Freestyle and racing pilots need a small four-rotor aircraft that they fly through video goggles and film with. They buy it through specialist dealers and mend it themselves in a field, with hex keys. Crashes are routine, so one broken arm must not ground the craft for the day. The recorded picture should show no propellers. Pilots bring their own six-cell batteries, and often strap on an action camera. They fly in dry weather, over grass and gravel.

The craft is a five-inch FPV racing quadcopter, supplied without battery or radio. Spares follow the trade's common patterns, which are fixed below.

The maker has a general engineering works with machining, sheet cutting, plastics moulding, metal forming, printing and electronics assembly. Outside firms supply heat treatment, coatings, castings and catalogue components.

| Need | Target or limit |
|---|---|
| Volume | 5,000 a year |
| Thrust | 16 N from each rotor |
| Battery | 22.2 V nominal, 25.2 V full, up to 260 g, XT60 plug |
| Current | 60 A lasting, 180 A in bursts |
| Action camera | up to 160 g |
| Mass without battery | 500 g at most |
| Size with propellers, for the carrying case | 360 x 300 x 75 mm at most |
| Picture free of propellers | 130 degrees across, at every camera angle |
| Camera angle, set by hand | level to at least 35 degrees up |
| Arm end at full thrust | moves 1 mm at most |
| Tumble on to grass at 5 m/s | breaks propellers only |
| Repair of a broken arm | in the field with hex keys only; boards stay in place |
| Air temperature | up to 40 °C |
| Circuit boards | M3 on a 30.5 mm square |
| Motors | four M3 on a 16 mm circle |
| Video unit | 30.5 x 32.5 x 14.5 mm, 10 W, M2 on a 25.5 mm square |
| Flight camera | 19 mm wide, M2 threads at its pivot and 5 mm behind |

---

**Where the rotors go**

I start from the load. With 435 g of craft, a 260 g battery and a 160 g action camera, the whole weighs 855 g, or 8.4 N. Four rotors at 16 N give 64 N, nearly eight times the weight. Hover takes only 2.1 N a rotor, so full thrust sizes the arms and hover does not.

The picture settles the layout. A true X with a 230 mm motor diagonal puts the front motors 81 mm out and 81 mm forward. A lens 82 mm forward then sees the 130 mm propellers from about 37 degrees off its axis, which leaves 75 degrees clear against the 130 wanted. I spread the front motors and pull them back instead, to 95.5 mm out and 40 mm forward. The rear ones sit 89 mm out and 97 mm back. A line from the lens that just touches a front disc now lies about 75 degrees off the axis with the camera level, and about 74 at the worst point of its tilt. That clears some 148 degrees.

The price is tight spacing along each side: front and rear axes are 137 mm apart, so the discs pass with 7 mm between them. The battery sits at y = -28 mm, midway between the rotor pairs. The action camera rides at y = 52 and moves the centre of mass forward by about 0.16 x 80 / 0.855 = 15 mm. The front pair then carries more than 60% in hover, which the thrust margin covers.

**Arms that a pilot can swap**

A one-piece frame would be lighter, with no clamped joints, but one broken arm would scrap it and every board would have to come off. I use four separate arms, 5 mm thick, whose roots butt together between two 2.5 mm plates. Two M3 screws from below hold each arm. One ends in a nut pressed into the middle plate, the other in a post or a camera side plate. The screws that carry the boards have heads sunk 0.15 mm under the middle plate's face, and their own thin nuts above. An arm therefore slides out sideways past them while the boards stay put.

The rear arm is the worst case, with its motor about 94 mm outside the plates. About 70 mm in from the motor the stress is 16 N x 70 mm over 14.4 x 5²/6 = 60 mm³, or 19 MPa, which is modest. Stiffness is the problem. I make the plates from phenolic laminate, because our own router cuts it and does not cut carbon. In that laminate, at about 9 GPa, an even 12 mm wide arm would bend 16 x 94³ / (3 x 9,000 x 125) = 4 mm. Mine widens towards the root, but would still bend about 3 mm against the 1 mm allowed. Freestyle and racing craft are all flown hard, so all four arms are carbon-epoxy sheet of 55 GPa, bought ready cut, which brings the same sum to 0.6 mm. Each is cut with fibres running along it, since the sheet is far less stiff at 45 degrees to them. They cost more than phenolic ones, and the supplier and the price are still to be found.

**From battery to thrust**

Moving the air needs 16 N x 22.4 m/s = 358 W a rotor at best. I estimate 0.18 N m at 30,000 rpm, which is 565 W at the shaft. A 1960 rpm/V outrunner gives 4.9 mN m an ampere, so 45 A yields 0.22 N m, or about 0.20 after iron losses. The speed takes 30,000 / 1960 = 15.3 V of the battery's 22.2. The lasting 15 A a motor gives 0.07 N m, hence about 6 N of thrust, three times hover.

The wound stator is bought, 21 mm across and 7.5 mm tall. Its base is turned from 7075, with both bearing seats cut in one chucking so that they line up. Two 684 bearings carry a 420 steel shaft. The rotor is a 7075 bell with a steel flux ring, whose 1.35 mm wall carries the flux of 14 magnets across a 0.2 mm air gap. A screw, washer and O-ring under the shaft hold the rotor down, and with the screw out it pulls off for cleaning. An M5 lock nut clamps the propeller on a serrated seat.

The propellers are moulded in clear green polycarbonate, one tool for each hand. Our moulding fills no wall under 1 mm, so the blades, but for their very tips and rounded leading edges, stay at least that thick up to the last 1.1 mm before the trailing edge, at some cost in torque.

The speed controller has four channels, each for 15 A lasting and 45 A in bursts, with 40 V transistors against 25.2 V. In a burst, eight of them conduct and lose 8 x 45² x 0.0018 = 29 W; at 15 A a motor it is 3 W, before switching and copper losses. The board lies outside the propellers' wash and relies on the air of flight for cooling. There is no fuse, since a blown one would drop the craft; the controller cuts the throttle back over 200 A or 110 °C, and pulling the plug isolates everything.

**A camera cage that is also the front of the frame**

Separate front posts and a camera bracket would put more pieces in the part that hits first. I let two milled 7075 side plates do both jobs: they hold the camera between soft pads, stand on both lower plates, and carry the top plates. A pivot screw and a screw in a curved slot on each side give 0 to 40 degrees and lock it. Four turned standoffs carry the rest of the top plate, 24 mm above the middle one. That leaves 3 mm over the video unit for a battery strap.

**Soft parts and wiring**

Guards, camera pads, side pieces, antenna holder and the cradle for capacitor and buzzer are TPU. At 5,000 sets a year I mould them, which asks for draft. The arm guards carry skids that hold the arms 7 mm off the ground. Steel spacers in the guards take the screws' clamping force, so the rubber is not crushed.

Three leads a motor run on top of each arm under cloth tape. Two 12 AWG leads go from the battery socket under the video unit to the speed controller. The camera's coaxial lead has a loop of slack for the tilt.

**Building and mending it**

Motors are built and balanced on the bench. Arms are clamped between the plates, motors fitted, and the speed controller put in and soldered while it lies open. Side pieces, battery socket, flight controller, video unit and antenna follow, then the camera cage, the top plates and last the propellers. For service the top plate lifts off once its screws and the socket's two are out; the socket stays on ribs. To change an arm, the pilot unwinds the tape, takes out four motor screws and two arm screws, and slides it out. The leads stay soldered.

**How it stands against the brief**

- Volume: the processes suit 5,000 a year; not costed, and the carbon arms still need a supplier.
- Thrust, 16 N a rotor: to be tested. The torque margin is only about a tenth.
- Battery and action camera: both have room on the top plates, and the XT60 socket fits the plug. Straps and a camera mount are not included.
- Current: the socket is sold as 60 A lasting and 180 A in bursts; its heating and the controller's are to be tested.
- Mass: met, 435 g against 500.
- Size: met, 321 x 267 x 66 mm against 360 x 300 x 75.
- Clear picture: met, about 148 degrees against 130. The camera is rated at 155, so a blade tip may show at the very edge if all of that is used across.
- Camera angle: met, 0 to 40 degrees, where 0 to 35 is asked.
- Arm movement: to be tested. The arm itself bends about 16 x 94³ / (3 x 55,000 x 125) = 0.6 mm against 1. The carbon arms must be measured on the craft at 16 N, because the phenolic plates that clamp them give a little too.
- Tumble: missed, until a trial shows otherwise. At 5 m/s the loaded craft carries 0.855 x 5² / 2 = 10.7 J. A carbon arm that breaks at some 600 MPa takes only about 600² x 94 x 12 x 5 / (18 x 55,000) = 2,050 N mm, or 2 J, so grass, guards and propellers have to take the rest, and no sum shows that they can. The arms must become thicker and their guards deeper at the tips, by an amount still to be worked out. Before release, a craft so changed, with battery and action camera strapped on must be tumbled on to grass at 5 m/s and break only its propellers.
- Repair of a broken arm: met, though the new arm needs fresh tape.
- Air at 40 °C: to be tested, above all for the video unit when the craft stands still with power on, since it goes on drawing its 10 W, and for the speed controller in hard flight and just after landing.
- Board, motor, video unit and camera patterns: met, with M3 on a 30.5 mm square, M3 on a 16 mm circle, M2 on a 25.5 mm square, and M2 at the pivot of a 19 mm camera and 5 mm behind.

design.py (build123d, millimetres) builds the pieces and their assembly, and ends with product, the parts list, where each made piece names the folder of its shop programs. Its other words: bodies: what moves as one, the first standing still; joins: how the copies of a body hold; joints: a tree, each at 0 in the pose drawn; holds_by: the pair that keeps a setting, or hand, or load; stops: copies that meet at the end of a range; cables: drawn only; order: each copy with the way it comes from, and how far; show: about six seconds of the product at work; in_place: wound, tied or threaded where it sits; yearly: how many are made in a year; spec: the ratings, loads, sizes and flows of such a product; drives: what moves each axis; tools: tool points with their payload; balances: it walks, flies, swims or balances. Part 1 of 2:

FILE: design.py
"""Five-inch deadcat FPV quadcopter. x to the right, y to the nose, z up; millimetres and degrees."""
import math
from functools import cache

from build123d import *

# ---------------------------------------------------------------- Heights
PLATE = 2.5
ARM = 5
ARM_Z = 7  # ground clearance under the arms
BAY = 24  # between middle and top plate; a battery strap has 3 mm over the video unit
BOTTOM_Z = ARM_Z - PLATE
DECK_Z = ARM_Z + ARM
BAY_Z = DECK_Z + PLATE
TOP_Z = BAY_Z + BAY
ROOF_Z = TOP_Z + PLATE

# ---------------------------------------------------------------- Holes and screws
M3, M3_CLEAR, M3_CORE, M3_SINK = 3, 3.2, 2.5, 6.4
M2, M2_CLEAR, M2_SINK = 2, 2.2, 4.4
SUNK_RIM = 0.2  # DIN 7991 heads, 6 x 1.7 and 4 x 1.2, lie flush in these sinks
TAP_DEPTH, CORE_DEPTH = 7, 8  # blind M3 threads
PRESS_NUT_HOLE, PRESS_NUT_D, PRESS_NUT_HIGH = 4.2, 5.6, 1.5  # KF2-M3 broaching nuts
PRESS_NUT_SHANK = 4.28  # its knurl, 4.7 over the teeth, cuts splines into the hole; drawn smooth
THIN_NUT_HIGH = 1.5
STACK_SINK = 6.7  # the stack screws' heads lie under the middle plate's face, so that each arm slides out past them
LEAD_IN = 0.3
DRAFT = 1

# ---------------------------------------------------------------- Layout (right side; the left mirrors it)
FRONT_MOTOR, FRONT_SWEEP = (95.5, 40), 14
REAR_MOTOR, REAR_SWEEP = (89, -97), -47
FRONT_POST, MIDDLE_POST, REAR_POST = (12.4, 28.7), (14.5, -31.9), (12.2, -93.8)
POSTS = [FRONT_POST, MIDDLE_POST, REAR_POST]  # the cage's side plates are the front pair
POST_D = 5
FRONT_ROOT_SCREW, REAR_ROOT_SCREW = (7, 12), (7, -9)
CAGE_X = FRONT_POST[0]
CAGE_TOP_SCREWS = (67.3, 35.8)
NOSE_SCREW = (CAGE_X, 69)
STACK_Y, STACK_PITCH = 1, 30.5  # the 30.5 mm flight-stack pattern
STACK_SCREWS = [(STACK_PITCH / 2, STACK_Y + way * STACK_PITCH / 2) for way in (1, -1)]
VIDEO_Y, VIDEO_PITCH = -60, 25.5  # the 25.5 mm video-unit pattern
VIDEO_SCREWS = [(VIDEO_PITCH / 2, VIDEO_Y + way * VIDEO_PITCH / 2) for way in (1, -1)]
SOCKET_Y, SOCKET_SCREW_X, SOCKET_PLAY = -85.1, 10.5, 0.2

VENT_R = 0.65  # the vents' tips keep the cutter's radius
TAIL = [(16.7, -85.5, 6), (16.7, -92, 12), (14.8, -98.5, 2.5), (8.7, -98.5, 2), (5.5, -93.2, 5)]
TOP_OUTLINE = [(8.2, 30, 2), (9.8, 32.1, 1), (14.8, 32.1, 2), (17.2, 27, 6), (17.2, -26, 6), (18.6, -29, 5), (18.6, -35, 5),
               (14.8, -39.5, 4), (14.8, -81.5, 6), *TAIL]
TOP_VENTS = [[(2.8, 18.3), (8.8, 13), (2.8, 3.2)],
             [(8.5, 3.8), (8.5, -11.2), (2.5, -2.8)],
             [(2.8, -9.5), (8.8, -18.7), (2.8, -24.3)],
             [(9.5, -26.6), (7.2, -58.5), (4.2, -52), (5.3, -28.6)],
             [(3.4, -58), (8.5, -70), (5.5, -74.2), (2.4, -64)]]
CAGE_OUTLINE = [(6.6, 66, 2.5), (9.4, 70.7, 2), (15.8, 70.7, 3), (15.8, 65, 2), (14.8, 63.3, 2), (14.8, 40, 2), (15.8, 38.2, 2),
                (15.8, 32.4, 3), (9.8, 32.4, 1), (8.2, 34.5, 2)]
CAGE_SLOTS = [[(5.2, 64), (2.5, 61.5), (2.5, 55.5), (5.2, 53.8)],
              [(1.7, 50.5), (1.7, 39.3), (6.4, 36.7), (7.2, 38.1), (4.4, 40.3), (4.2, 45.5)]]
CAGE_WINDOW, CAGE_WINDOW_AT, CAGE_WINDOW_PITCH = 4.2, (9.6, 52.1), 7.1
MIDDLE_OUTLINE = [(17.2, 33.4, 1.5), (18.5, 28.5, 8), (22.7, 20.5, 3), (20.3, 14.5, 6), (20.3, -24, 8), (22.4, -30, 3), (21, -39, 4),
                  (16.5, -43, 2), (17.9, -45.5, 2), (17.9, -51, 2), (16.5, -53.5, 2), (16.5, -70, 6), (17.5, -76, 6), *TAIL]
BOTTOM_OUTLINE = [(11.5, 76, 3), (15.8, 71.8, 3), (15.8, 66.5, 3), (14.8, 64.5, 2), (14.8, 44.5, 2), (17.7, 41.5, 3), (17.7, 31, 5), (22, 20, 8),
                  (22, -18, 8), (19, -37, 4), (9, -37, 3), (6, -32, 3)]  # in the nose guard and behind the arms' front edge
CENTRE_VENT = [(5, -19.5, 1.5), (5, -28, 1.5)]  # through both lower plates
VIDEO_VENT = [(4, -47, 2), (9, -54, 2), (9, -64, 2), (4, -71, 2)]
NOSE_VENT = [(2.5, 63, 1), (6, 61, 1), (6, 48, 1), (2.5, 44.5, 1)]
NOSE_HOLES, NOSE_HOLE_D = [(8.5, 59), (8.2, 44.5)], 2.4
TIE_SLOT, TIE_SLOT_AT, CROSS_SLOT_AT = (3.6, 1.3), (15.7, 40), (9.2, 52.2)

# ---------------------------------------------------------------- Arms
MOTOR_PCD = 16  # the 16 x 16 motor pattern
MOTOR_RELIEF = 7  # under the turning shaft
ARM_TIP = [(10, 6.6, 4), (14.3, 5.8, 3), (20.3, 0, 2)]  # along and across the arm, from the motor's axis
ARM_PAD = [(-11.5, 10.2, 5), (3.5, 11.2, 8), *ARM_TIP]
ROOT_GAP = 0.05  # the roots butt on each other
FRONT_ARM_AFT = [(ROOT_GAP, 27, 1), (ROOT_GAP, 8, 1), (7, STACK_Y + ROOT_GAP, 1), (25, STACK_Y + ROOT_GAP, 0.3), (25, 8.3, 13), (38.6, 19, 45),
                 (55.5, 25.4, 150), (80, 31.4, 9)]
FRONT_ARM_FORE = [(77.5, 43.6, 12), (52, 37.3, 200), (27, 34.1, 150), (8, 33.4, 2), (5, 27, 2)]
REAR_ARM_AFT = [(7, STACK_Y - ROOT_GAP, 1), (ROOT_GAP, -6, 1), (ROOT_GAP, -14, 1), (7, -18, 3), (9, -33.5, 3), (21.3, -40.4, 20), (39, -53.5, 130),
                (73, -86.8, 9)]
REAR_ARM_FORE = [(82.8, -79.6, 8), (42.5, -38, 130), (29, -17, 55), (25, -3, 24), (25, STACK_Y - ROOT_GAP, 0.3)]

# ---------------------------------------------------------------- Camera and its cage (corners are y, z, radius)
CAMERA_Y, CAMERA_Z = 69, 21.8
CAMERA_W, CAMERA_CORE, CAMERA_H, CAMERA_BACK, CAMERA_FACE = 19, 14.6, 19.5, -7.7, 6.7
CAMERA_RING, LENS_TIP, LENS_D, LENS_TIP_D, GLASS_D = 10, 13.6, 10.5, 8, 6.5
CAMERA_TILT, LOCK_R = 40, 5
SIDE_IN, SIDE_OUT, SIDE_BOSS, SIDE_CHAMFER = 11, 14.8, 10, 0.5
BOSS_WIDE, BOSS_HIGH, BOSS_R = 5.4, 8.6, 1.7
SIDE_BACK, SIDE_STEP = FRONT_POST[1] - BOSS_WIDE / 2, 35.3  # the heel stands on the middle plate, and the top plate is screwed to the neck
SIDE_OUTLINE = [(SIDE_STEP, ARM_Z, 1), (75, ARM_Z, 4), (82.7, 16, 9), (82.7, 28, 9), (73, TOP_Z, 6), (SIDE_BACK, TOP_Z, 1), (SIDE_BACK, BAY_Z, 1),
                (SIDE_STEP, BAY_Z, BOSS_R)]
SIDE_WINDOWS = [[(39.3, 11, 2), (62, 11, 2), (56.5, 20, 2), (39.3, 15.5, 2)],
                [(40, 34.5, 2), (40, 28.4, 2), (33, 28.4, 2), (33, 18.2, 2), (56.5, 24, 2), (61, 34.5, 2)],
                [(74.5, 14, 1.7), (79, 18.5, 3), (79, 26, 3), (74.5, 30.5, 1.7)]]
SCREW_POCKET, SCREW_POCKET_DEEP = 4.6, 2  # the camera screws' heads lie under the face
PAD_BACK, PAD_FRONT, PAD_HIGH = -8.5, 10, 11
PAD_RING_D, PAD_PLAY = 5, 0.1  # with slack screws only a ring at the pivot presses; tightened, they draw the side plates onto the whole pad

# ---------------------------------------------------------------- Motor 2107.5, from the arm's top face
BASE_D, BASE_HIGH, BASE_LEG, BASE_HUB = 22, 3.2, 5.6, 13.4
STATOR_D, STATOR_HIGH, STATOR_BORE, STATOR_Z, SLOTS = 21, 7.5, 11, 5.3, 12
YOKE_D, SHOE_D, TOOTH, SLOT_MOUTH, COIL_END = 13.4, 19.4, 2.2, 1.3, 1.4  # teeth and yoke carry the magnets' flux short of saturation
SEAT_COLLAR = 12.4
BEARING_BORE, BEARING_D, BEARING_HIGH, INNER_RING_D, OUTER_RING_BORE = 4, 9, 4, 5.6, 6  # 684
LOWER_BEARING_Z, UPPER_BEARING_Z, BEARING_SHOULDER = 2.8, 9, 8
BALL_D, BALL_CIRCLE = 1.6, 6.5  # the row of balls is drawn as a bead of the outer ring, in the inner ring's race
BEARING_SEAT = BEARING_D + 0.02  # the outer rings are bonded with retaining compound
TUBE_TOP = UPPER_BEARING_Z + BEARING_HIGH
GLUE = 0.04  # on the diameter of a bonded seat
MAGNETS, MAGNET_BORE, MAGNET_ARC, MAGNET_HIGH = 14, 21.4, 21, 8
COMB_HIGH, COMB_PLAY = 1, 0.2  # the bell's teeth space the magnets, with these degrees of play on each flank
BELL_D, RING_BORE, RING_Z, RING_TOP = 26.5, 23.8, 4.2, 15.2  # the ring's wall carries half a pole's flux under the steel's knee
SPIGOT_Z, SPIGOT_BORE, BELL_UNDER = 13.1, 22, 15.1
COMB_Z = SPIGOT_Z - COMB_HIGH
BELL_EDGE_Z, BELL_RIM_D, BELL_RIM_Z, SEAT_D, SEAT_Z = 15.9, 23.6, 17, 11, 18.5
SERRATIONS, SERRATION_DEEP, SERRATION_FROM, SERRATION_TO = 20, 0.4, 3.2, 7.4  # they bite into the propeller's hub
SPOKES, SPOKE_WIDE, SPOKE_SWEEP, WINDOW_IN, WINDOW_OUT, WINDOW_R = 5, 2.2, 22, 5.8, 10.5, 1.3
NOTCH_AT, NOTCH_WIDE, NOTCH_FROM, NOTCH_ARC, NOTCH_Z = 12.8, 2.8, -4, -16, 16.1
SHAFT_D, SHANK_D, COLLAR_D, COLLAR_STEP = 5, 4.98, 6.6, 5.4  # M5 propeller shaft
SHAFT_PRESS = 5.03  # ground h6, in the bell's 5 H7: it keeps the shaft from turning while the lock nut is run on or off
JOURNAL_D = 3.992  # 4 g6: it slides in the bearings, so the O-ring preloads them and the rotor pulls off
SHAFT_TOP, SHAFT_HOLLOW, THREAD_Z, RELIEF_D, RELIEF_WIDE = 32, 2.4, 25, 3.9, 1.6
KEEPER_D, KEEPER_CORE, KEEPER_DEEP = 2.5, 2.05, 6
O_RING_SQUEEZED, WASHER = 0.85, 0.5
SHAFT_Z = LOWER_BEARING_Z - O_RING_SQUEEZED

# ---------------------------------------------------------------- Propeller 5.1 x 3.6 x 3
BLADES, HUB_D, HUB_HIGH, HUB_BORE, HUB_LEAD_IN = 3, 13.5, 7, 5, 0.5  # the bore is straight, and snug on the shank
BLADE_Z, BLADE_NOSE, BLADE_TAIL, BLADE_BLEND, CAMBER = 3.4, 0.1, 0.3, 0.5, 0.045
AEROFOIL = [(0.02, 0.34), (0.12, 0.74), (0.38, 1)]  # shares of the way from nose to shoulder, and of the thickness
BLADE_SHOULDER, TAIL_RUN = 1.05, 1.1  # the shop fills no wall under 1 mm, so the blade keeps that up to a short taper
# Stations: radius, trailing edge, leading edge, rise from one to the other, thickness
BLADE = [(3, -3.6, 5.2, 4.4, 2.4), (8, -4.2, 6.9, 5.1, 2.3), (14, -4.5, 8.1, 5.5, 2.05), (20, -4.4, 9, 5.7, 1.85), (26, -3.9, 9.7, 5.7, 1.7),
         (32, -3.1, 10.1, 5.4, 1.55), (38, -2.2, 10.2, 4.7, 1.45), (44, -1.4, 10, 3.8, 1.35), (50, -0.6, 9.4, 2.9, 1.3), (55, -0.1, 8.6, 2.3, 1.25),
         (59, 0, 7.6, 1.9, 1.2), (62, 0, 6.2, 1.5, 1.15), (64, 0, 4.2, 1, 1.1), (65, 0, 2, 0.5, 0.7)]
NUT_FLANGE, NUT_FLATS, NUT_HEXAGON, NUT_THREAD, NUT_HIGH = 10.6, 8, 4.6, 5.6, 6  # tightened to 0.8 N m over its locking torque: 800 N, 13 MPa in the hub

SOFT_SQUEEZE, SOFT_GRIP, SOFT_RING = 0.2, 0.3, 0.5  # under a screw; on a seat's diameter; height of a seat's ring
SPACER_D, SPACER_LONG = 4.5, 2  # the screws clamp through spacers in the guards, and so stay short of the windings
SOFT_FLOOR = SPACER_LONG + SOFT_SQUEEZE
PAD_GAP = SIDE_IN - CAMERA_W / 2
PAD = PAD_GAP - PAD_PLAY
GUARD_TIP = [(9, 9, 3), (15.6, 7.7, 4), (23.2, 0, 2.5)]
GUARD_HEEL = [(-9.5, 9.5, 4), (3.5, 10.5, 6)]
GUARD_RIM_FROM = 10
SKID, SKID_DRAFT = [(10.5, 6.5, 1.5), (15, 6, 2.5), (21, 0, 2)], 12
SKID_CORE = [(12.6, 3.9, 0.9), (14.8, 3.5, 1), (18, 0, 1)]
NOSE_OUTLINE = [(12, 78.5, 3), (16, 76, 2), (19.5, 66.3, 1), (16.8, 64, 1), (13, 63.5, 1), (7, 63.5, 1), (5, 66, 1)]
NOSE_WING_HIGH, NOSE_WING_SLOPE = 12, 30
SLEEVE_D, SIDE_WALL, SIDE_WALL_HIGH = 8, (15.3, 17), 12
SCOOP = [(14.5, -30, 0), (22.3, -30, 1), (21.6, -39.8, 5), (17, -43.6, 0), (15.4, -43.6, 0), (15.4, -36, 0)]
SCOOP_ROOM = [(12, -29, 0), (20.8, -29, 0), (20.2, -39, 4), (16.8, -41.8, 0), (12, -41.8, 0)]  # cooling inlet
SCOOP_EDGE, SCOOP_SLOPE, SCOOP_ROOF = 17, 55, 1.5
HAUNCH = [(15.3, -71.5, 0), (17, -71.5, 0), (18.4, -74.5, 2), (18.4, -83.5, 6), (16.4, -88, 1), (14, -88, 0.5), (14, -76.4, 0), (15.3, -76.4, 0)]
SIDE_EAR = [(16, -43.2), (17.9, -45.5, 2), (17.9, -51, 2), (16, -53.8)]
TAIL_LINK, VIDEO_BOSS_D, LEDGE = (13.6, 15.8), 5.6, 6.5
SOCKET_RIB, SOCKET_RIB_FROM, SOCKET_RIB_PITCH = 1.6, 9.2, 4  # the battery socket stays on these ribs when the top plate is off
HOLDER_Z = BAY_Z + LEDGE
HOLDER_OUTLINE = [(3.4, -91.5, 1), (6.8, -98.6, 0.5), (10, -96, 0), (13.2, -96, 0), (13, -101.5, 4), (12, -105.2, 3), (8.3, -108, 4), (3.5, -107.6, 6), (0, -105.6, 1)]
HOLDER_RIDGE = (-97.4, 14.5)
HOLDER_POCKET, HOLDER_POCKET_DEEP = [(0.8, -98.6, 1), (5, -98.6, 1), (8, -100.5, 1), (8, -105.5, 1.5), (0.8, -104.4, 1)], 6.5
ANTENNA_LEAN, STEM_D, STEM_BEHIND, SLIT = 35, 3, 2.8, 1
STEM_RING_AT = 3  # a ring in the seat bites the stem
SPARE_HOLE_D, SPARE_HOLE_AT, SPARE_SLIT_TO, SPARE_DEEP = 2.6, (10, -7.8), (6.2, 0.5), 4  # seats for twin antennas
STUB_D, STUB_FROM, STUB_TO = 4.3, (11.6, -97.8, 4), (15.9, -102.4, 11)  # posts for a receiver's antenna
STEM_IN, STEM_OUT, CAP_D, CAP_LONG = 13, 22.3, 12, 13.6
CAPACITOR_AT, CAPACITOR_D, CAPACITOR_LONG, CAPACITOR_GROOVE, CAPACITOR_X = (37.5, 24.6), 12.5, 16, 12.3, -9
BUZZER_AT, BUZZER_D, BUZZER_LONG = (39.6, 12.8), 9, 5.5
CRADLE_WIDE, CRADLE_WALL, CRADLE_TAB, CRADLE_LEG, CRADLE_BARB = 8, 1.3, 4, 1.2, 0.5

# ---------------------------------------------------------------- Electrics
BOARD, BOARD_HOLE, BOARD_HALF, BOARD_R = 1.6, 4, 18.5, 3
GROMMET_D, GROMMET_LIP = 6, 2
GROMMET_HIGH = BOARD + 2 * GROMMET_LIP
ESC_Z = BAY_Z + THIN_NUT_HIGH + GROMMET_LIP
FC_Z = ESC_Z + GROMMET_HIGH
ESC_NOSE = 4.25  # the speed controller runs on ahead of the stack
ESC_OUTLINE = [(11.8, BOARD_HALF + ESC_NOSE, 1), (13, BOARD_HALF, 1), (BOARD_HALF, BOARD_HALF, BOARD_R), (BOARD_HALF, 14, 0.6), (20.6, 13, 0.6), (20.6, -13, 0.6), (BOARD_HALF, -14, 0.6),
               (BOARD_HALF, -BOARD_HALF, BOARD_R), (11.5, -BOARD_HALF, 1), (10, -21.3, 1)]
PHASE_PAD_X, PHASE_PITCH, SUPPLY_PAD = 18.6, 4.3, (6, -19.1)
CAPACITOR_PADS, BUZZER_PADS = [(10.2, 20.8), (7.2, 20.8)], [(-8, 16.6), (-10.4, 16.6)]
CAPACITOR_PITCH, BUZZER_PITCH, LEG = 5, 4, 1.5
PLUG_Y, USB_X = 15, 15.6
SH_PITCH, SH_BACK, SH_MOUTH, SH_HIGH, SH_DEEP, SH_GRIP, SH_WIRE = 1, -1.7, 2.6, 2.9, 3.2, 1.8, 0.8  # JST SH sockets and plugs
HARNESS_WAYS, VIDEO_WAYS = 8, 6
VIDEO_SIZE = (30.5, 32.5, 14.5)
VIDEO_Z = BAY_Z + LEDGE
SOCKET_SIZE, SOCKET_WALL, SOCKET_DEEP, SOCKET_LONG = (15.6, 8.1), 0.95, 8, 15  # XT60
SOCKET_FLANGE, PIN_D, PIN_PITCH, PIN_CUP, CUP_D = (26, 3.5), 3.5, 7.2, 6.5, 4.3
SUPPLY_D, SUPPLY_DROP, SHRINK_WALL, SHRINK_LONG = 4, 7, 0.4, 6  # 12 AWG leads turn forward at the cups' mouths, in heat-shrink
LEAD_D, LEAD_PITCH, LEAD_OFFSET, TAPE = 1.8, 2.1, 1, 0.25
FRONT_WRAP, REAR_WRAP, WRAP_HUMP = (-58.5, -14.5), (-64, -14.5), 9.6

UP = (Align.CENTER, Align.CENTER, Align.MIN)
DOWN = (Align.CENTER, Align.CENTER, Align.MAX)


# ================================================================ Sketch helpers
def rounded(corners, radius=0, on=Plane.XY, inset=0):
    """A polygon whose corners (x, y, radius) are rounded; inset moves all its sides inward."""
    corners = [(Vector(x, y), r) for x, y, r in [(*c, radius)[:3] for c in corners]]
    if sum(a.cross(b).Z for (a, _), (b, _) in zip(corners, corners[1:] + corners[:1])) < 0:
        corners.reverse()
    turns = []
    for (last, _), (at, r), (following, _) in zip(corners[-1:] + corners, corners, corners[1:] + corners[:1]):
        come, go = (at - last).normalized(), (following - at).normalized()
        half = math.atan2(come.cross(go).Z, come.dot(go)) / 2
        at = at + Vector(-come.Y, come.X) * inset - come * inset * math.tan(half)
        back = (r - math.copysign(1, half) * inset) * abs(math.tan(half)) if r else 0
        turns.append((at - come * back, come, at + go * back))
    with BuildSketch() as sketch:
        with BuildLine():
            for (start, way, end), (onward, next_way, _) in zip(turns, turns[1:] + turns[:1]):
                assert (onward - end).dot(next_way) > 0, f"no room for the radius at {end}"
                if start != end:
                    TangentArc(start, end, tangent=way)
                Line(end, onward)
        make_face()
    return on * sketch.sketch


def drafted(corners, z, high, draft=DRAFT / 2):
    """A prism from z that narrows by its draft, upward or (with a negative height) downward."""
    with BuildPart() as prism:
        loft([rounded(corners, on=Plane.XY.offset(z)), rounded(corners, on=Plane.XY.offset(z + high), inset=abs(high) * math.tan(math.radians(draft)))], ruled=True)
    return prism.part


def whole(half):
    """The corners of the right half, and their mirror images."""
    return half + [(-x, *rest) for x, *rest in reversed(half) if x]


def about_axis(half):
    """The corners on one side of an arm's axis, and those on the other."""
    return [(u, -v, r) for u, v, r in half if v] + half[::-1]


def pairs(points):
    return [(side * x, y) for x, y in points for side in (-1, 1)]


def both_sides(corners, radius=0):
    return [rounded([(side * x, *rest) for x, *rest in corners], radius) for side in (-1, 1)]


def polar(radius, angle):
    return radius * math.cos(math.radians(angle)), radius * math.sin(math.radians(angle))


def section(points):
    """Half of a turned piece's section: (radius, z)."""
    return rounded(points, on=Plane.XZ)


def arm_place(motor, sweep):
    return Pos(*motor) * Rot(0, 0, sweep)


def arm_outline(motor, sweep, aft, fore, inset=0):
    pad = [(*tuple((arm_place(motor, sweep) * Pos(u, v)).position)[:2], r) for u, v, r in about_axis(ARM_PAD)]
    return rounded(aft + pad + fore, inset=inset)


def socket_outline(inset=0):
    """XT60: square at plus, bevelled at minus."""
    x, y, bevel = SOCKET_SIZE[0] / 2 - inset, SOCKET_SIZE[1] / 2 - inset, 2.4 - 0.6 * inset
    return rounded([(-x, -y, VENT_R), (x - bevel, -y, 2), (x, bevel - y, 2), (x, y - bevel, 2), (x - bevel, y, 2), (-x, y, VENT_R)])


def tilt_slot(width):
    """The way of the camera's lock screw about the pivot."""
    with BuildSketch() as slot:
        with BuildLine(mode=Mode.PRIVATE) as way:
            CenterArc((0, 0), LOCK_R, 180, CAMERA_TILT)
        SlotArc(way.wires()[0], width)
    return slot.sketch


# ================================================================ Frame
def make_top_plate():
    with BuildPart() as plate:
        with BuildSketch():
            add(rounded(whole(TOP_OUTLINE)))
            for vent in TOP_VENTS:
                add(both_sides(vent, VENT_R), mode=Mode.SUBTRACT)
            add(Pos(0, SOCKET_Y) * socket_outline(-SOCKET_PLAY), mode=Mode.SUBTRACT)
        extrude(amount=PLATE)
        with Locations(*[(x, y, PLATE) for x, y in pairs(POSTS)]):
            CounterSinkHole(M3_CLEAR / 2, M3_SINK / 2, counter_sink_angle=90)
        with Locations(*[(x, y, PLATE) for x, y in pairs([(SOCKET_SCREW_X, SOCKET_Y)])]):
            CounterSinkHole(M2_CLEAR / 2, M2_SINK / 2, counter_sink_angle=90)
    return plate.part


def make_cage_plate():
    with BuildPart() as plate:
        with BuildSketch():
            add(rounded(whole(CAGE_OUTLINE)))
            for slot in CAGE_SLOTS:
                add(both_sides(slot, VENT_R), mode=Mode.SUBTRACT)
            with Locations(*pairs([CAGE_WINDOW_AT])), GridLocations(0, CAGE_WINDOW_PITCH, 1, 3):
                RectangleRounded(CAGE_WINDOW, CAGE_WINDOW, VENT_R, mode=Mode.SUBTRACT)
        extrude(amount=PLATE)
        with Locations(*[(side * CAGE_X, y, PLATE) for y in CAGE_TOP_SCREWS for side in (-1, 1)]):
            CounterSinkHole(M3_CLEAR / 2, M3_SINK / 2, counter_sink_angle=90)
    return plate.part


def make_middle_plate():
    """Countersinks up, as it is routed; it is fitted turned over."""
    with BuildPart() as plate:
        with BuildSketch():
            add(rounded(whole(MIDDLE_OUTLINE)))
            add([rounded(whole(CENTRE_VENT)), rounded(whole(VIDEO_VENT))], mode=Mode.SUBTRACT)
        extrude(amount=PLATE)
        with Locations(*pairs(POSTS)):
            Hole(M3_CLEAR / 2)
        with Locations(*pairs([FRONT_ROOT_SCREW, REAR_ROOT_SCREW])):
            Hole(PRESS_NUT_HOLE / 2)
        with Locations(*[(x, y, PLATE) for x, y in pairs(STACK_SCREWS)]):
            CounterSinkHole(M3_CLEAR / 2, STACK_SINK / 2, counter_sink_angle=90)
        with Locations(*pairs(VIDEO_SCREWS)):
            Hole(M2_CLEAR / 2)
    return plate.part


def make_bottom_plate():
    with BuildPart() as plate:
        with BuildSketch():
            add(rounded(whole(BOTTOM_OUTLINE)))
            add([rounded(whole(CENTRE_VENT)), *both_sides(NOSE_VENT)], mode=Mode.SUBTRACT)
            with Locations((0, BUZZER_AT[0])):
                RectangleRounded(CRADLE_WIDE + 2 * VENT_R, CRADLE_TAB, VENT_R, mode=Mode.SUBTRACT)
            with Locations(*pairs([TIE_SLOT_AT])):
                SlotOverall(*TIE_SLOT, rotation=90, mode=Mode.SUBTRACT)
            with Locations(*pairs([CROSS_SLOT_AT])):
                SlotOverall(*TIE_SLOT, mode=Mode.SUBTRACT)
        extrude(amount=PLATE)
        with Locations(*pairs([FRONT_POST, MIDDLE_POST, FRONT_ROOT_SCREW, REAR_ROOT_SCREW, NOSE_SCREW])):
            Hole(M3_CLEAR / 2)
        with Locations(*pairs(STACK_SCREWS)):
            Hole(M3_CLEAR / 2)  # for the stack screws' key
        with Locations(*pairs(NOSE_HOLES)):
            Hole(NOSE_HOLE_D / 2)
    return plate.part


def arm(motor, sweep, aft, fore, screws, stack_screw):
    """A right arm; turned over, it is the left one."""
    with BuildPart() as body:
        extrude(arm_outline(motor, sweep, aft, fore), ARM)
        with Locations(arm_place(motor, sweep)):
            Hole(MOTOR_RELIEF / 2)
            with PolarLocations(MOTOR_PCD / 2, 4, 45):
                Hole(M3_CLEAR / 2)
        with Locations(*screws):
            Hole(M3_CLEAR / 2)
        with Locations(stack_screw):
            Hole(M3_CLEAR / 2)  # for the stack screw's key
    return body.part


def make_front_arm():
    return arm(FRONT_MOTOR, FRONT_SWEEP, FRONT_ARM_AFT, FRONT_ARM_FORE, [FRONT_POST, FRONT_ROOT_SCREW], STACK_SCREWS[0])


def make_rear_arm():
    return arm(REAR_MOTOR, REAR_SWEEP, REAR_ARM_AFT, REAR_ARM_FORE, [MIDDLE_POST, REAR_ROOT_SCREW], STACK_SCREWS[1])


def make_standoff():
    with BuildPart() as post:
        Cylinder(POST_D / 2, BAY, align=UP)
        chamfer(post.edges().filter_by(GeomType.CIRCLE), LEAD_IN)
        Hole(M3_CORE / 2)
        for end in (Plane.XY.offset(BAY), Plane.XY.rotated((180, 0, 0))):
            with Locations(end):
                Hole(M3 / 2, TAP_DEPTH + 1)
    return post.part


def side_plate_holes():
    """Mouth and inward direction of the five threads in the right side plate's edges."""
    tops = [((CAGE_X, y, TOP_Z), (0, 0, -1)) for y in (*CAGE_TOP_SCREWS, FRONT_POST[1])]
    return tops + [((*NOSE_SCREW, ARM_Z), (0, 0, 1)), ((*FRONT_POST, BAY_Z), (0, 0, 1))]


@cache
def make_right_side_plate():
    with BuildPart() as plate:
        with BuildSketch(Plane.YZ.offset(SIDE_IN)):
            add(rounded(SIDE_OUTLINE))
            add([rounded(window) for window in SIDE_WINDOWS], mode=Mode.SUBTRACT)
        extrude(amount=SIDE_OUT - SIDE_IN)
        chamfer([edge for face in plate.faces().filter_by(Axis.X) for edge in face.outer_wire().edges()], SIDE_CHAMFER)
        with BuildSketch(Plane.YZ.offset(SIDE_BOSS)):
            with Locations(*[at[1:] for at, _ in side_plate_holes()]):
                RectangleRounded(BOSS_WIDE, 2 * BOSS_HIGH, BOSS_R)
            with Locations((FRONT_POST[1], TOP_Z)):
                Rectangle(CAGE_TOP_SCREWS[1] - FRONT_POST[1], 2 * BOSS_HIGH, align=(Align.MIN, Align.CENTER))
            add(rounded(SIDE_OUTLINE), mode=Mode.INTERSECT)
        extrude(amount=SIDE_IN - SIDE_BOSS + SIDE_CHAMFER)
        pivot = Plane((SIDE_OUT, CAMERA_Y, CAMERA_Z), x_dir=(0, 1, 0), z_dir=(1, 0, 0))
        with BuildSketch(pivot):
            add(tilt_slot(SCREW_POCKET))
            with Locations(polar(LOCK_R / 2, 180 + CAMERA_TILT / 2)):
                SlotCenterToCenter(LOCK_R, SCREW_POCKET, rotation=CAMERA_TILT / 2)
        extrude(amount=-SCREW_POCKET_DEEP, mode=Mode.SUBTRACT)
        with BuildSketch(pivot):
            add(tilt_slot(M2_CLEAR))
            Circle(M2_CLEAR / 2)
        extrude(amount=SIDE_BOSS - SIDE_OUT, mode=Mode.SUBTRACT)
        for at, way in side_plate_holes():
            with Locations(Plane(at, z_dir=way)):
                Cylinder(M3 / 2, TAP_DEPTH, align=UP, mode=Mode.SUBTRACT)
                Cylinder(M3_CORE / 2, CORE_DEPTH, align=UP, mode=Mode.SUBTRACT)
    return plate.part


def make_left_side_plate():
    return mirror(make_right_side_plate(), Plane.YZ)


# ================================================================ Motor
def make_motor_base():
    tube, seat, shoulder = (STATOR_BORE - GLUE) / 2, BEARING_SEAT / 2, BEARING_SHOULDER / 2
    with BuildPart() as base:
        with BuildSketch() as foot:
            Circle(BASE_HUB / 2)
            with PolarLocations(0, 2, 45, 180):
                Rectangle(BASE_D, BASE_LEG)
            Circle(BASE_D / 2, mode=Mode.INTERSECT)
            fillet([v for v in foot.vertices() if math.hypot(v.X, v.Y) < BASE_HUB / 2 + 0.1 and abs(v.Y) > 0.1], 2)
        extrude(amount=BASE_HIGH)
        revolve(section([(0, BASE_HIGH), (SEAT_COLLAR / 2, BASE_HIGH), (SEAT_COLLAR / 2, STATOR_Z), (tube, STATOR_Z),
                         (tube, TUBE_TOP - LEAD_IN), (tube - LEAD_IN, TUBE_TOP), (0, TUBE_TOP)]), Axis.Z)
        revolve(section([(0, 0), (seat + LEAD_IN, 0), (seat, LEAD_IN), (seat, LOWER_BEARING_Z + BEARING_HIGH), (shoulder, LOWER_BEARING_Z + BEARING_HIGH),
                         (shoulder, UPPER_BEARING_Z), (seat, UPPER_BEARING_Z), (seat, TUBE_TOP - LEAD_IN), (seat + LEAD_IN, TUBE_TOP), (0, TUBE_TOP)]),
                Axis.Z, mode=Mode.SUBTRACT)
        with PolarLocations(MOTOR_PCD / 2, 4, 45):
            Hole(M3 / 2)
    return base.part


def bell_window():
    """The opening between two swept spokes."""
    with BuildSketch() as window:
        Circle(WINDOW_OUT)
        Circle(WINDOW_IN, mode=Mode.SUBTRACT)
        with PolarLocations((WINDOW_IN + WINDOW_OUT) / 2, SPOKES):
            Rectangle(WINDOW_OUT - 2, SPOKE_WIDE, rotation=SPOKE_SWEEP, mode=Mode.SUBTRACT)
        fillet(window.vertices(), WINDOW_R)
    return window.faces().sort_by_distance(polar(WINDOW_OUT, 180 / SPOKES))[0]


def bell_notch():
    """The scallop in the rim beside each spoke."""
    with BuildSketch() as notch:
        with BuildLine(mode=Mode.PRIVATE) as way:
            CenterArc((0, 0), NOTCH_AT, NOTCH_FROM, NOTCH_ARC)
        SlotArc(way.wires()[0], NOTCH_WIDE)
    return notch.face()


def magnet_gap():
    """The room of the first magnet between two teeth of the bell's comb."""
    return rounded([polar(radius, angle) for radius, angle in ((BASE_HUB / 2, -COMB_PLAY), (BELL_D * 0.6, -COMB_PLAY),
                                                               (BELL_D * 0.6, MAGNET_ARC + COMB_PLAY), (BASE_HUB / 2, MAGNET_ARC + COMB_PLAY))])


def serration():
    """One V groove of the propeller's seat."""
    with BuildPart() as groove:
        extrude(rounded(whole([(0, SEAT_Z - SERRATION_DEEP), (SERRATION_DEEP, SEAT_Z)]), on=Plane.YZ.offset(SERRATION_FROM)), SERRATION_TO - SERRATION_FROM)
        with Locations((SERRATION_FROM, 0, SEAT_Z)):
            Cone(0, SERRATION_DEEP, SERRATION_DEEP, align=DOWN)
    return groove.part


def make_bell():
    bore, spigot = SHAFT_D / 2, (RING_BORE - GLUE) / 2
    with BuildPart() as bell:
        revolve(section([(bore + LEAD_IN, BELL_UNDER), (SPIGOT_BORE / 2, BELL_UNDER), (SPIGOT_BORE / 2, COMB_Z), (spigot - LEAD_IN, COMB_Z),
                         (spigot, COMB_Z + LEAD_IN), (spigot, RING_TOP), (BELL_D / 2, RING_TOP), (BELL_D / 2, BELL_EDGE_Z), (BELL_RIM_D / 2, BELL_RIM_Z),
                         (SEAT_D / 2, SEAT_Z), (bore, SEAT_Z), (bore, BELL_UNDER + LEAD_IN)]), Axis.Z)
        with BuildSketch(Plane.XY.offset(SEAT_Z)):
            with PolarLocations(0, SPOKES):
                add(bell_window())
        extrude(amount=BELL_UNDER - SEAT_Z, mode=Mode.SUBTRACT)
        with BuildSketch(Plane.XY.offset(SEAT_Z)):
            with PolarLocations(0, SPOKES):
                add(bell_notch())
        extrude(amount=NOTCH_Z - SEAT_Z, mode=Mode.SUBTRACT)
        with BuildSketch(Plane.XY.offset(COMB_Z)):
            with PolarLocations(0, MAGNETS):
                add(magnet_gap())
        extrude(amount=COMB_HIGH, mode=Mode.SUBTRACT)
        groove = serration()
        with PolarLocations(0, SERRATIONS):
            add(groove, mode=Mode.SUBTRACT)
    return bell.part


def make_flux_ring():
    with BuildPart() as ring:
        revolve(section([(RING_BORE / 2, RING_Z), (BELL_D / 2 - LEAD_IN, RING_Z), (BELL_D / 2, RING_Z + LEAD_IN), (BELL_D / 2, RING_TOP),
                         (RING_BORE / 2 + LEAD_IN, RING_TOP), (RING_BORE / 2, RING_TOP - LEAD_IN)]), Axis.Z)
    return ring.part


def make_shaft():
    journal, shank, bell_seat = JOURNAL_D / 2, SHANK_D / 2, SHAFT_PRESS / 2
    with BuildPart() as shaft:
        revolve(section([(KEEPER_D / 2, SHAFT_Z), (journal - LEAD_IN, SHAFT_Z), (journal, SHAFT_Z + LEAD_IN), (journal, TUBE_TOP),
                         (COLLAR_STEP / 2, TUBE_TOP), (COLLAR_STEP / 2, TUBE_TOP + 0.6), (COLLAR_D / 2, TUBE_TOP + 1.2), (COLLAR_D / 2, BELL_UNDER),
                         (bell_seat, BELL_UNDER), (bell_seat, SEAT_Z - LEAD_IN), (shank, SEAT_Z), (shank, THREAD_Z - RELIEF_WIDE),
                         (RELIEF_D / 2, THREAD_Z - RELIEF_WIDE), (RELIEF_D / 2, THREAD_Z), (SHAFT_D / 2, THREAD_Z),
                         (SHAFT_D / 2, SHAFT_TOP - 0.5), (SHAFT_D / 2 - 0.5, SHAFT_TOP), (SHAFT_HOLLOW / 2, SHAFT_TOP), (SHAFT_HOLLOW / 2, SEAT_Z),
                         (KEEPER_CORE / 2, SEAT_Z), (KEEPER_CORE / 2, SHAFT_Z + KEEPER_DEEP), (KEEPER_D / 2, SHAFT_Z + KEEPER_DEEP)]), Axis.Z)
    return shaft.part


def make_stator_core():
    with BuildPart() as core:
        with BuildSketch(Plane.XY.offset(STATOR_Z)):
            Circle(STATOR_D / 2)
            Circle(SHOE_D / 2, mode=Mode.SUBTRACT)
            with PolarLocations(STATOR_D / 2, SLOTS, 180 / SLOTS):
                Rectangle(3, SLOT_MOUTH, mode=Mode.SUBTRACT)
            with PolarLocations(STATOR_D / 4 - 0.2, SLOTS):
                Rectangle(STATOR_D / 2 - 0.4, TOOTH)
            Circle(YOKE_D / 2)
            Circle(STATOR_BORE / 2, mode=Mode.SUBTRACT)
        extrude(amount=STATOR_HIGH)
    return core.part


def make_winding():
    """Twelve coils of seven turns of 0.5 wire, in delta, and the phase links between their lower ends."""
    with BuildPart(mode=Mode.PRIVATE) as coil:
        for radius, wide in ((YOKE_D / 2 + 0.1, 3.2), (SHOE_D / 2 - 0.4, 4.4)):
            with BuildSketch(Plane.YZ.offset(radius)):
                with Locations((0, STATOR_Z + STATOR_HIGH / 2)):
                    RectangleRounded(wide, STATOR_HIGH + 2 * COIL_END, 1.3)
        loft()
        with Locations((0, 0, STATOR_Z)):
            Box(STATOR_D, TOOTH, STATOR_HIGH, align=UP, mode=Mode.SUBTRACT)
    with BuildPart() as winding:
        with PolarLocations(0, SLOTS):
            add(coil.part)
        revolve(section([(7, STATOR_Z - 1), (7.6, STATOR_Z - 1), (7.6, STATOR_Z - 0.4), (7, STATOR_Z - 0.4)]), Axis.Z)
    return winding.part


def make_magnet():
    inner, outer = MAGNET_BORE / 2, (RING_BORE - GLUE) / 2
    with BuildPart() as magnet:
        revolve(section([(inner, SPIGOT_Z - MAGNET_HIGH), (outer, SPIGOT_Z - MAGNET_HIGH), (outer, SPIGOT_Z), (inner, SPIGOT_Z)]), Axis.Z, MAGNET_ARC)
    return magnet.part


def tube(bore, outside, high):
    with BuildPart() as ring:
        Cylinder(outside / 2, high, align=UP)
        Hole(bore / 2)
    return ring.part


def make_inner_ring():
    with BuildPart() as ring:
        add(tube(BEARING_BORE, INNER_RING_D, BEARING_HIGH))
        with Locations((0, 0, BEARING_HIGH / 2)):
            Torus(BALL_CIRCLE / 2, BALL_D / 2 + 0.03, mode=Mode.SUBTRACT)
    return ring.part


def make_outer_ring():
    with BuildPart() as ring:
        add(tube(OUTER_RING_BORE, BEARING_D, BEARING_HIGH))
        with Locations((0, 0, BEARING_HIGH / 2)):
            Torus(BALL_CIRCLE / 2, BALL_D / 2)
    return ring.part


def make_shaft_washer():
    return tube(2.7, 6, WASHER)


def make_o_ring():
    with BuildPart() as ring:
        Torus(BEARING_BORE / 2 + 0.5, 0.5)
    return ring.part


# ================================================================ Propeller
def blade_point(station, along, off=0):
    """along: 0 at the leading and 1 at the trailing edge; off: the height over the camber line."""
    radius, trailing, leading, rise, _ = station
    chord = leading - trailing
    return Vector(radius, leading - chord * along, BLADE_Z + rise * (0.5 - along) + 4 * CAMBER * chord * along * (1 - along) + off)


def blade_section(station):
    """Round nose, thickest at a third of the chord, and a taper from the shoulder to the trailing edge."""
    _, trailing, leading, rise, thick = station
    chord = leading - trailing
    slant = math.hypot(1, rise / chord + 4 * CAMBER)
    shoulder = 1 - TAIL_RUN / slant / chord
    ordinates = [(0, BLADE_NOSE), *[(along, share * thick) for along, share in AEROFOIL], (1, min(BLADE_SHOULDER * slant, thick))]
    upper, lower = [[blade_point(station, along * shoulder, side * high / 2) for along, high in ordinates] for side in (1, -1)]
    with BuildLine() as outline:
        for face in (upper, lower):
            add(Edge.make_spline(face, parameters=[math.sqrt(along) for along, _ in ordinates]))
        Line(upper[0], lower[0])
        Polyline(upper[-1], *[blade_point(station, 1, side * BLADE_TAIL / 2) for side in (1, -1)], lower[-1])
    return Face(outline.wire())


@cache
def make_ccw_propeller():
    bore = HUB_BORE / 2
    with BuildPart(mode=Mode.PRIVATE) as blade:
        loft([blade_section(station) for station in BLADE])
    with BuildPart() as propeller:
        Cone(HUB_D / 2, HUB_D / 2 - 0.07, HUB_HIGH, align=UP)
        with PolarLocations(0, BLADES):
            add(blade.part)
        fillet(propeller.edges(Select.NEW), BLADE_BLEND)
        revolve(section([(0, 0), (bore + HUB_LEAD_IN, 0), (bore, HUB_LEAD_IN), (bore, HUB_HIGH - HUB_LEAD_IN), (bore + HUB_LEAD_IN, HUB_HIGH), (0, HUB_HIGH)]),
                Axis.Z, mode=Mode.SUBTRACT)
    return propeller.part


def make_cw_propeller():
    return mirror(make_ccw_propeller(), Plane.XZ)


def make_propeller_nut():
    with BuildPart() as nut:
        with BuildSketch():
            RegularPolygon(NUT_FLATS / 2, 6, major_radius=False)
        extrude(amount=NUT_HEXAGON)
        revolve(section([(0, 0), (NUT_FLANGE / 2, 0), (NUT_FLANGE / 2, 0.7), (NUT_FLATS / 2 - 0.2, 1.5), (NUT_FLATS / 2 - 0.2, NUT_HIGH - 0.4),
                         (NUT_FLATS / 2 - 0.5, NUT_HIGH), (SHAFT_D / 2 + 0.3, NUT_HIGH), (SHAFT_D / 2 + 0.3, NUT_THREAD), (0, NUT_THREAD)]), Axis.Z)
        Hole(SHAFT_D / 2)
    return nut.part


# ================================================================ TPU pieces
def skid_core():
    return drafted(about_axis(SKID_CORE), 0, SOFT_FLOOR - ARM_Z, SKID_DRAFT / 2)


def make_arm_guard():
    """z = 0 is the arm's underside."""
    with BuildPart() as guard:
        add(drafted(about_axis(GUARD_HEEL + GUARD_TIP), -SOFT_FLOOR, SOFT_FLOOR + ARM, DRAFT))
        with Locations((GUARD_RIM_FROM, 0, 0)):
            Box(30, 30, ARM, align=(Align.MAX, Align.CENTER, Align.MIN), mode=Mode.SUBTRACT)
        add(drafted(about_axis(ARM_PAD), 0, ARM, -DRAFT), mode=Mode.SUBTRACT)
        add(drafted(about_axis(SKID), -SOFT_FLOOR, SOFT_FLOOR - ARM_Z, SKID_DRAFT))
        add(skid_core(), mode=Mode.SUBTRACT)
        Hole(MOTOR_RELIEF / 2)
        with PolarLocations(MOTOR_PCD / 2, 4, 45):
            Hole((SPACER_D - SOFT_GRIP) / 2)
    return guard.part


def make_nose_guard():
    """z = 0 is the bottom plate's underside."""
    with BuildPart() as guard:
        add(drafted(whole(NOSE_OUTLINE), -SOFT_FLOOR, SOFT_FLOOR + NOSE_WING_HIGH))
        extrude(rounded(whole(BOTTOM_OUTLINE)), PLATE, mode=Mode.SUBTRACT)
        cheek, heel = SIDE_OUT + 0.1, NOSE_OUTLINE[3][1]
        extrude(rounded(whole([(SIDE_OUT, PLATE), (cheek + 0.1, NOSE_WING_HIGH)]), on=Plane.XZ), 100, both=True, mode=Mode.SUBTRACT)
        run = (NOSE_WING_HIGH - PLATE) / math.tan(math.radians(90 - NOSE_WING_SLOPE))
        extrude(rounded([(heel + 3, NOSE_WING_HIGH), (heel + 3 + run, PLATE), (90, PLATE), (90, NOSE_WING_HIGH)], on=Plane.YZ), 30, both=True, mode=Mode.SUBTRACT)
        with Locations(*pairs([NOSE_SCREW])):
            Hole((SPACER_D - SOFT_GRIP) / 2)
    return guard.part


def make_camera_pad():
    """z = 0 is its middle plane."""
    with BuildPart() as pad:
        with BuildSketch():
            with Locations(((PAD_FRONT + PAD_BACK) / 2, 0)):
                RectangleRounded(PAD_FRONT - PAD_BACK, PAD_HIGH, 2)
            add(tilt_slot(M2_CLEAR + 0.2), mode=Mode.SUBTRACT)
        extrude(amount=PAD / 2, both=True)
        Cylinder(PAD_RING_D / 2, PAD_GAP + SOFT_SQUEEZE)
        Hole(M2_CLEAR / 2)
    return pad.part


def scoop_slope(wall):
    """All that lies above the scoop's roof, and this much of the roof."""
    reach = 12
    fall = reach * math.tan(math.radians(SCOOP_SLOPE))
    return rounded([(0, BAY), (SCOOP_EDGE, BAY), (SCOOP_EDGE + reach, BAY - fall), (SCOOP_EDGE + reach, 2 * BAY), (0, 2 * BAY)], on=Plane.XZ, inset=-wall)


def scoop_room():
    with BuildPart() as room:
        add(drafted(SCOOP_ROOM, 0, BAY))
        extrude(scoop_slope(SCOOP_ROOF), 100, both=True, mode=Mode.SUBTRACT)
    return room.part

@cache
def make_right_side_piece():
    """Air scoop, side wall, and seats of the video unit and the battery socket; z = 0 is the middle plate's top."""
    inner, outer = SIDE_WALL
    with BuildPart() as side:
        add(drafted(SCOOP, 0, BAY))
        extrude(scoop_slope(0), 100, both=True, mode=Mode.SUBTRACT)
        add(scoop_room(), mode=Mode.SUBTRACT)
        add(drafted([(inner, -42.6), (outer, -42.6), (outer, -73), (inner, -73)], 0, SIDE_WALL_HIGH))
        add(drafted(HAUNCH, 0, BAY))
        add(drafted([(TAIL_LINK[0], -86), (TAIL_LINK[1], -86), (TAIL_LINK[1], REAR_POST[1]), (TAIL_LINK[0], REAR_POST[1])], 0, LEDGE))
        add(drafted(SIDE_EAR, 0, LEDGE))
        with BuildSketch():
            with Locations((SOCKET_RIB_FROM, SOCKET_Y)), GridLocations(0, SOCKET_RIB_PITCH, 1, 2):
                Rectangle(inner - SOCKET_RIB_FROM, SOCKET_RIB, align=(Align.MIN, Align.CENTER))
        extrude(amount=BAY - SOCKET_FLANGE[1], taper=DRAFT / 2)
        for at, across, high in [(MIDDLE_POST, SLEEVE_D, BAY), (REAR_POST, SLEEVE_D, LEDGE), *[(at, VIDEO_BOSS_D, LEDGE) for at in VIDEO_SCREWS]]:
            with BuildSketch():
                with Locations(at):
                    Circle(across / 2)
            extrude(amount=high, taper=DRAFT / 2)
        with Locations(MIDDLE_POST, REAR_POST):
            Hole(POST_D / 2)
        with Locations(*VIDEO_SCREWS):
            Hole(M2_CLEAR / 2)
    return side.part


def make_left_side_piece():
    return mirror(make_right_side_piece(), Plane.YZ)


def holder_face():
    """The sloping top of the antenna holder, from the middle of its ridge; the antenna stands square on it."""
    return Plane((0, *HOLDER_RIDGE), x_dir=(1, 0, 0), z_dir=(0, -math.sin(math.radians(ANTENNA_LEAN)), math.cos(math.radians(ANTENNA_LEAN))))


def holder_seats(above=1):
    """The three antenna seats with their slits."""
    with BuildPart() as seats:
        with Locations(holder_face() * Pos(0, -STEM_BEHIND, above)):
            Cylinder((STEM_D - SOFT_GRIP) / 2, above + STEM_IN + 6, align=DOWN)
            with Locations((0, 0, -above - STEM_RING_AT)):
                Torus((STEM_D + SOFT_GRIP) / 2, SOFT_RING, mode=Mode.SUBTRACT)
            Box(SLIT, STEM_BEHIND + 1, above + STEM_IN + 6, align=(Align.CENTER, Align.MIN, Align.MAX))
        with BuildSketch(holder_face().offset(above)):
            for side in (-1, 1):
                hole, mouth = [(side * x, y) for x, y in (SPARE_HOLE_AT, SPARE_SLIT_TO)]
                with Locations(hole):
                    Circle(SPARE_HOLE_D / 2)
                SlotCenterPoint(Vector(hole).add(mouth) / 2, mouth, SLIT)
        extrude(amount=-above - SPARE_DEEP)
    return seats.part


def holder_pockets():
    return [drafted([(side * x, y, r) for x, y, r in HOLDER_POCKET], 0, HOLDER_POCKET_DEEP, DRAFT) for side in (-1, 1)]


def stub_end(side):
    foot, tip = [Vector(side * x, y, z) for x, y, z in (STUB_FROM, STUB_TO)]
    return Plane(tip, z_dir=tip - foot), (tip - foot).length


def make_antenna_holder():
    """z = 0 is its underside, on the side pieces."""
    high = TOP_Z - HOLDER_Z
    with BuildPart() as holder:
        add(drafted(whole(HOLDER_OUTLINE), 0, high))
        split(bisect_by=holder_face(), keep=Keep.BOTTOM)
        split(bisect_by=Plane(holder_face().origin, z_dir=holder_face().y_dir), keep=Keep.BOTTOM)
        with BuildSketch():
            with Locations(*pairs([REAR_POST])):
                Circle(SLEEVE_D / 2)
        extrude(amount=high, taper=DRAFT / 2)
        for side in (-1, 1):
            end, long = stub_end(side)
            with Locations(end):
                Cylinder(STUB_D / 2, long, align=DOWN)
        add(holder_pockets(), mode=Mode.SUBTRACT)
        with Locations(*pairs([REAR_POST])):
            Hole(POST_D / 2)
        add(holder_seats(), mode=Mode.SUBTRACT)
    return holder.part


def make_cradle():
    """A ring catches the capacitor's groove, two lips the buzzer; two barbed legs snap through the bottom plate. Sketched as y, z."""
    y, tab = BUZZER_AT[0], CRADLE_TAB / 2
    with BuildPart() as cradle:
        with BuildSketch():
            for at, across in ((CAPACITOR_AT, CAPACITOR_D), (BUZZER_AT, BUZZER_D)):
                with Locations(at):
                    Circle(across / 2 + CRADLE_WALL)
            with Locations((y, ARM_Z)):
                Rectangle(BUZZER_D, CAPACITOR_AT[1] - ARM_Z - 3, align=(Align.CENTER, Align.MIN))
                add(rounded(whole([(tab, 0), (tab, -PLATE), (tab + CRADLE_BARB, -PLATE), (tab + CRADLE_BARB, -PLATE - 0.6), (tab - 0.2, -PLATE - 2.4)])))
            with Locations((y, ARM_Z + 0.2)):
                Rectangle(CRADLE_TAB - 2 * CRADLE_LEG, ARM_Z, align=(Align.CENTER, Align.MAX), mode=Mode.SUBTRACT)
        extrude(amount=CRADLE_WIDE / 2, both=True, taper=DRAFT / 2)
        with Locations(CAPACITOR_AT):
            Hole((CAPACITOR_D - SOFT_GRIP) / 2)
            with Locations((0, 0, CAPACITOR_X + CAPACITOR_GROOVE)):
                Torus(CAPACITOR_D / 2, SOFT_RING)
        with Locations(BUZZER_AT):
            Hole(BUZZER_D / 2 - SOFT_RING)
            Cylinder((BUZZER_D - SOFT_GRIP) / 2, BUZZER_LONG, mode=Mode.SUBTRACT)
    return cradle.part


# ================================================================ Boards
def board(outline):
    with BuildPart() as blank:
        extrude(outline, BOARD)
        with GridLocations(STACK_PITCH, STACK_PITCH, 2, 2):
            Hole(BOARD_HOLE / 2)
    return blank.part


def make_speed_controller():
    return board(rounded(whole(ESC_OUTLINE)))


def make_flight_controller():
    return board(rounded(whole([(BOARD_HALF, BOARD_HALF), (BOARD_HALF, -BOARD_HALF)]), BOARD_R))


# ================================================================ Bought units
def make_camera():
    """The origin is its pivot; it looks along +y."""
    with BuildPart() as camera:
        with BuildSketch(Plane.XZ.offset(-CAMERA_FACE)):
            RectangleRounded(CAMERA_CORE, CAMERA_H, 3)
        extrude(amount=CAMERA_FACE - CAMERA_BACK)
        fillet(camera.faces().sort_by(Axis.Y)[0].edges(), 1)
        with BuildSketch(Plane.XZ.offset(-CAMERA_FACE)):
            RectangleRounded(CAMERA_W, PAD_HIGH + 2, 1)
        extrude(amount=CAMERA_FACE - CAMERA_BACK - 1)
        revolve(rounded([(0, CAMERA_FACE), (CAMERA_W / 2, CAMERA_FACE), (CAMERA_W / 2, CAMERA_RING, 0.4), (LENS_D / 2, CAMERA_RING), (LENS_TIP_D / 2, LENS_TIP, 0.3),
                         (GLASS_D / 2, LENS_TIP), (GLASS_D / 2, LENS_TIP - 1), (0, LENS_TIP - 1)]), Axis.Y)
        crest = Axis((0, 0, CAMERA_H / 2 - 3.6), (0, 1, 0))
        revolve(Pos(crest.position) * rounded([(0, -0.8), (3.8, -0.8, 0.6), (4.9, CAMERA_RING + 0.2, 0.5), (0, CAMERA_RING + 0.2)]), crest)
        for side in (-1, 1):
            with Locations(*[Plane((side * CAMERA_W / 2, y, 0), z_dir=(side, 0, 0)) for y in (0, -LOCK_R)]):
                Hole(M2 / 2, 3.5)
    return camera.part


def make_lens():
    with BuildPart() as lens:
        revolve(rounded([(0, LENS_TIP - 1), (GLASS_D / 2, LENS_TIP - 1), (GLASS_D / 2, LENS_TIP - 0.5), (GLASS_D / 4, LENS_TIP - 0.1, 4), (0, LENS_TIP - 0.1)]), Axis.Y)
    return lens.part


def plug_nose(ways, tight=0):
    """The keyed section of a JST SH plug, square to y."""
    half, floor = (ways + 0.8) * SH_PITCH / 2 + tight, 0.5 - tight
    return rounded(whole([(half, floor), (half, 1.3), (half - 0.5, 1.3), (half - 0.5, SH_HIGH - floor)]), on=Plane.XZ.offset(-SH_MOUTH))


def make_contact():
    """From its solder tail up the socket's back wall, and into the plug."""
    tail, wall, pin = SH_BACK - 1, SH_MOUTH - SH_DEEP, SH_HIGH / 2
    with BuildPart() as contact:
        extrude(rounded([(tail, 0), (wall - 0.3, 0), (wall - 0.3, pin - 0.25), (wall + 0.6, pin - 0.25), (wall + 0.6, pin + 0.25), (SH_BACK, pin + 0.25),
                         (SH_BACK, 0.3), (tail, 0.3)], on=Plane.YZ), 0.1, both=True)
    return contact.part


def signal_socket(ways):
    """z = 0 is the board; its mouth faces +y."""
    contact = make_contact()
    with BuildPart() as socket:
        with Locations((0, SH_BACK, 0)):
            Box((ways + 2) * SH_PITCH, SH_MOUTH - SH_BACK, SH_HIGH, align=(Align.CENTER, Align.MIN, Align.MIN))
        extrude(plug_nose(ways), SH_DEEP, dir=(0, -1, 0), mode=Mode.SUBTRACT)
        with GridLocations(SH_PITCH, 0, ways, 1):
            add(contact, mode=Mode.SUBTRACT)
    return socket.part


def signal_plug(ways):
    """As it sits in its socket."""
    with BuildPart() as plug:
        extrude(plug_nose(ways, 0.02), SH_DEEP - 0.1, dir=(0, -1, 0))
        chamfer(plug.faces().sort_by(Axis.Y)[0].edges(), 0.2)
        with Locations((0, SH_MOUTH, SH_HIGH / 2)):
            Box((ways + 2) * SH_PITCH, SH_GRIP, SH_HIGH - 0.4, align=(Align.CENTER, Align.MIN, Align.CENTER))
        with Locations(Plane((0, SH_MOUTH + SH_GRIP, SH_HIGH / 2), x_dir=(1, 0, 0), z_dir=(0, 1, 0))), GridLocations(SH_PITCH, 0, ways, 1):
            Hole(SH_WIRE / 2)
    return plug.part


def make_harness_socket():
    return signal_socket(HARNESS_WAYS)


def make_harness_plug():
    return signal_plug(HARNESS_WAYS)


def make_video_socket():
    return signal_socket(VIDEO_WAYS)


def make_video_plug():
    return signal_plug(VIDEO_WAYS)


def make_video_unit():
    (wide, long, high), contact = VIDEO_SIZE, make_contact()
    with BuildPart() as unit:
        with BuildSketch():
            RectangleRounded(wide, long, 2)
        extrude(amount=high)
        chamfer(unit.faces().sort_by(Axis.Z)[-1].edges(), 0.5)
        with GridLocations(VIDEO_PITCH, VIDEO_PITCH, 2, 2):
            Cylinder(M2 / 2, 4.5, align=UP, mode=Mode.SUBTRACT)
        with Locations(Plane((-wide / 2, 0, high - 4.5), x_dir=(0, 1, 0), z_dir=(1, 0, 0))):
            Box(8.4, 2.6, 6, align=UP, mode=Mode.SUBTRACT)  # USB-C
        socket = Pos(0, long / 2 - SH_MOUTH, FC_Z + BOARD - VIDEO_Z)
        extrude(socket * plug_nose(VIDEO_WAYS), SH_DEEP, dir=(0, -1, 0), mode=Mode.SUBTRACT)
        with Locations(socket), GridLocations(SH_PITCH, 0, VIDEO_WAYS, 1):
            add(contact)
    return unit.part


def make_antenna():
    """z = 0 is where the stem leaves its holder."""
    with BuildPart() as antenna:
        revolve(section([(0, -STEM_IN), (STEM_D / 2, -STEM_IN, 0.3), (STEM_D / 2, STEM_OUT), (CAP_D / 2 + 0.2, STEM_OUT, 1.2), (CAP_D / 2 - 0.2, STEM_OUT + CAP_LONG, 0.6),
                         (0, STEM_OUT + CAP_LONG)]), Axis.Z)
    return antenna.part


def make_battery_socket():
    """z = 0 is its mouth, flush with the top plate."""
    with BuildPart() as socket:
        extrude(socket_outline(), -SOCKET_LONG)
        with BuildSketch(Plane.XY.offset(-PLATE)):
            RectangleRounded(SOCKET_FLANGE[0], SOCKET_SIZE[1], 3)
        extrude(amount=-SOCKET_FLANGE[1])
        extrude(socket_outline(SOCKET_WALL), -SOCKET_DEEP, mode=Mode.SUBTRACT)
        with GridLocations(PIN_PITCH, 0, 2, 1):
            Hole(PIN_D / 2)
        with GridLocations(2 * SOCKET_SCREW_X, 0, 2, 1):
            Hole(M2 / 2)
    return socket.part


def make_socket_pin():
    with BuildPart() as pin:
        revolve(section([(0, -1), (PIN_D / 2, -1, 1.2), (PIN_D / 2, -SOCKET_LONG), (CUP_D / 2, -SOCKET_LONG), (CUP_D / 2, -SOCKET_LONG - PIN_CUP),
                         (0, -SOCKET_LONG - PIN_CUP)]), Axis.Z)
        with PolarLocations(0, 2, 0, 180):
            Box(PIN_D, 0.4, 6, align=DOWN, mode=Mode.SUBTRACT)
    return pin.part
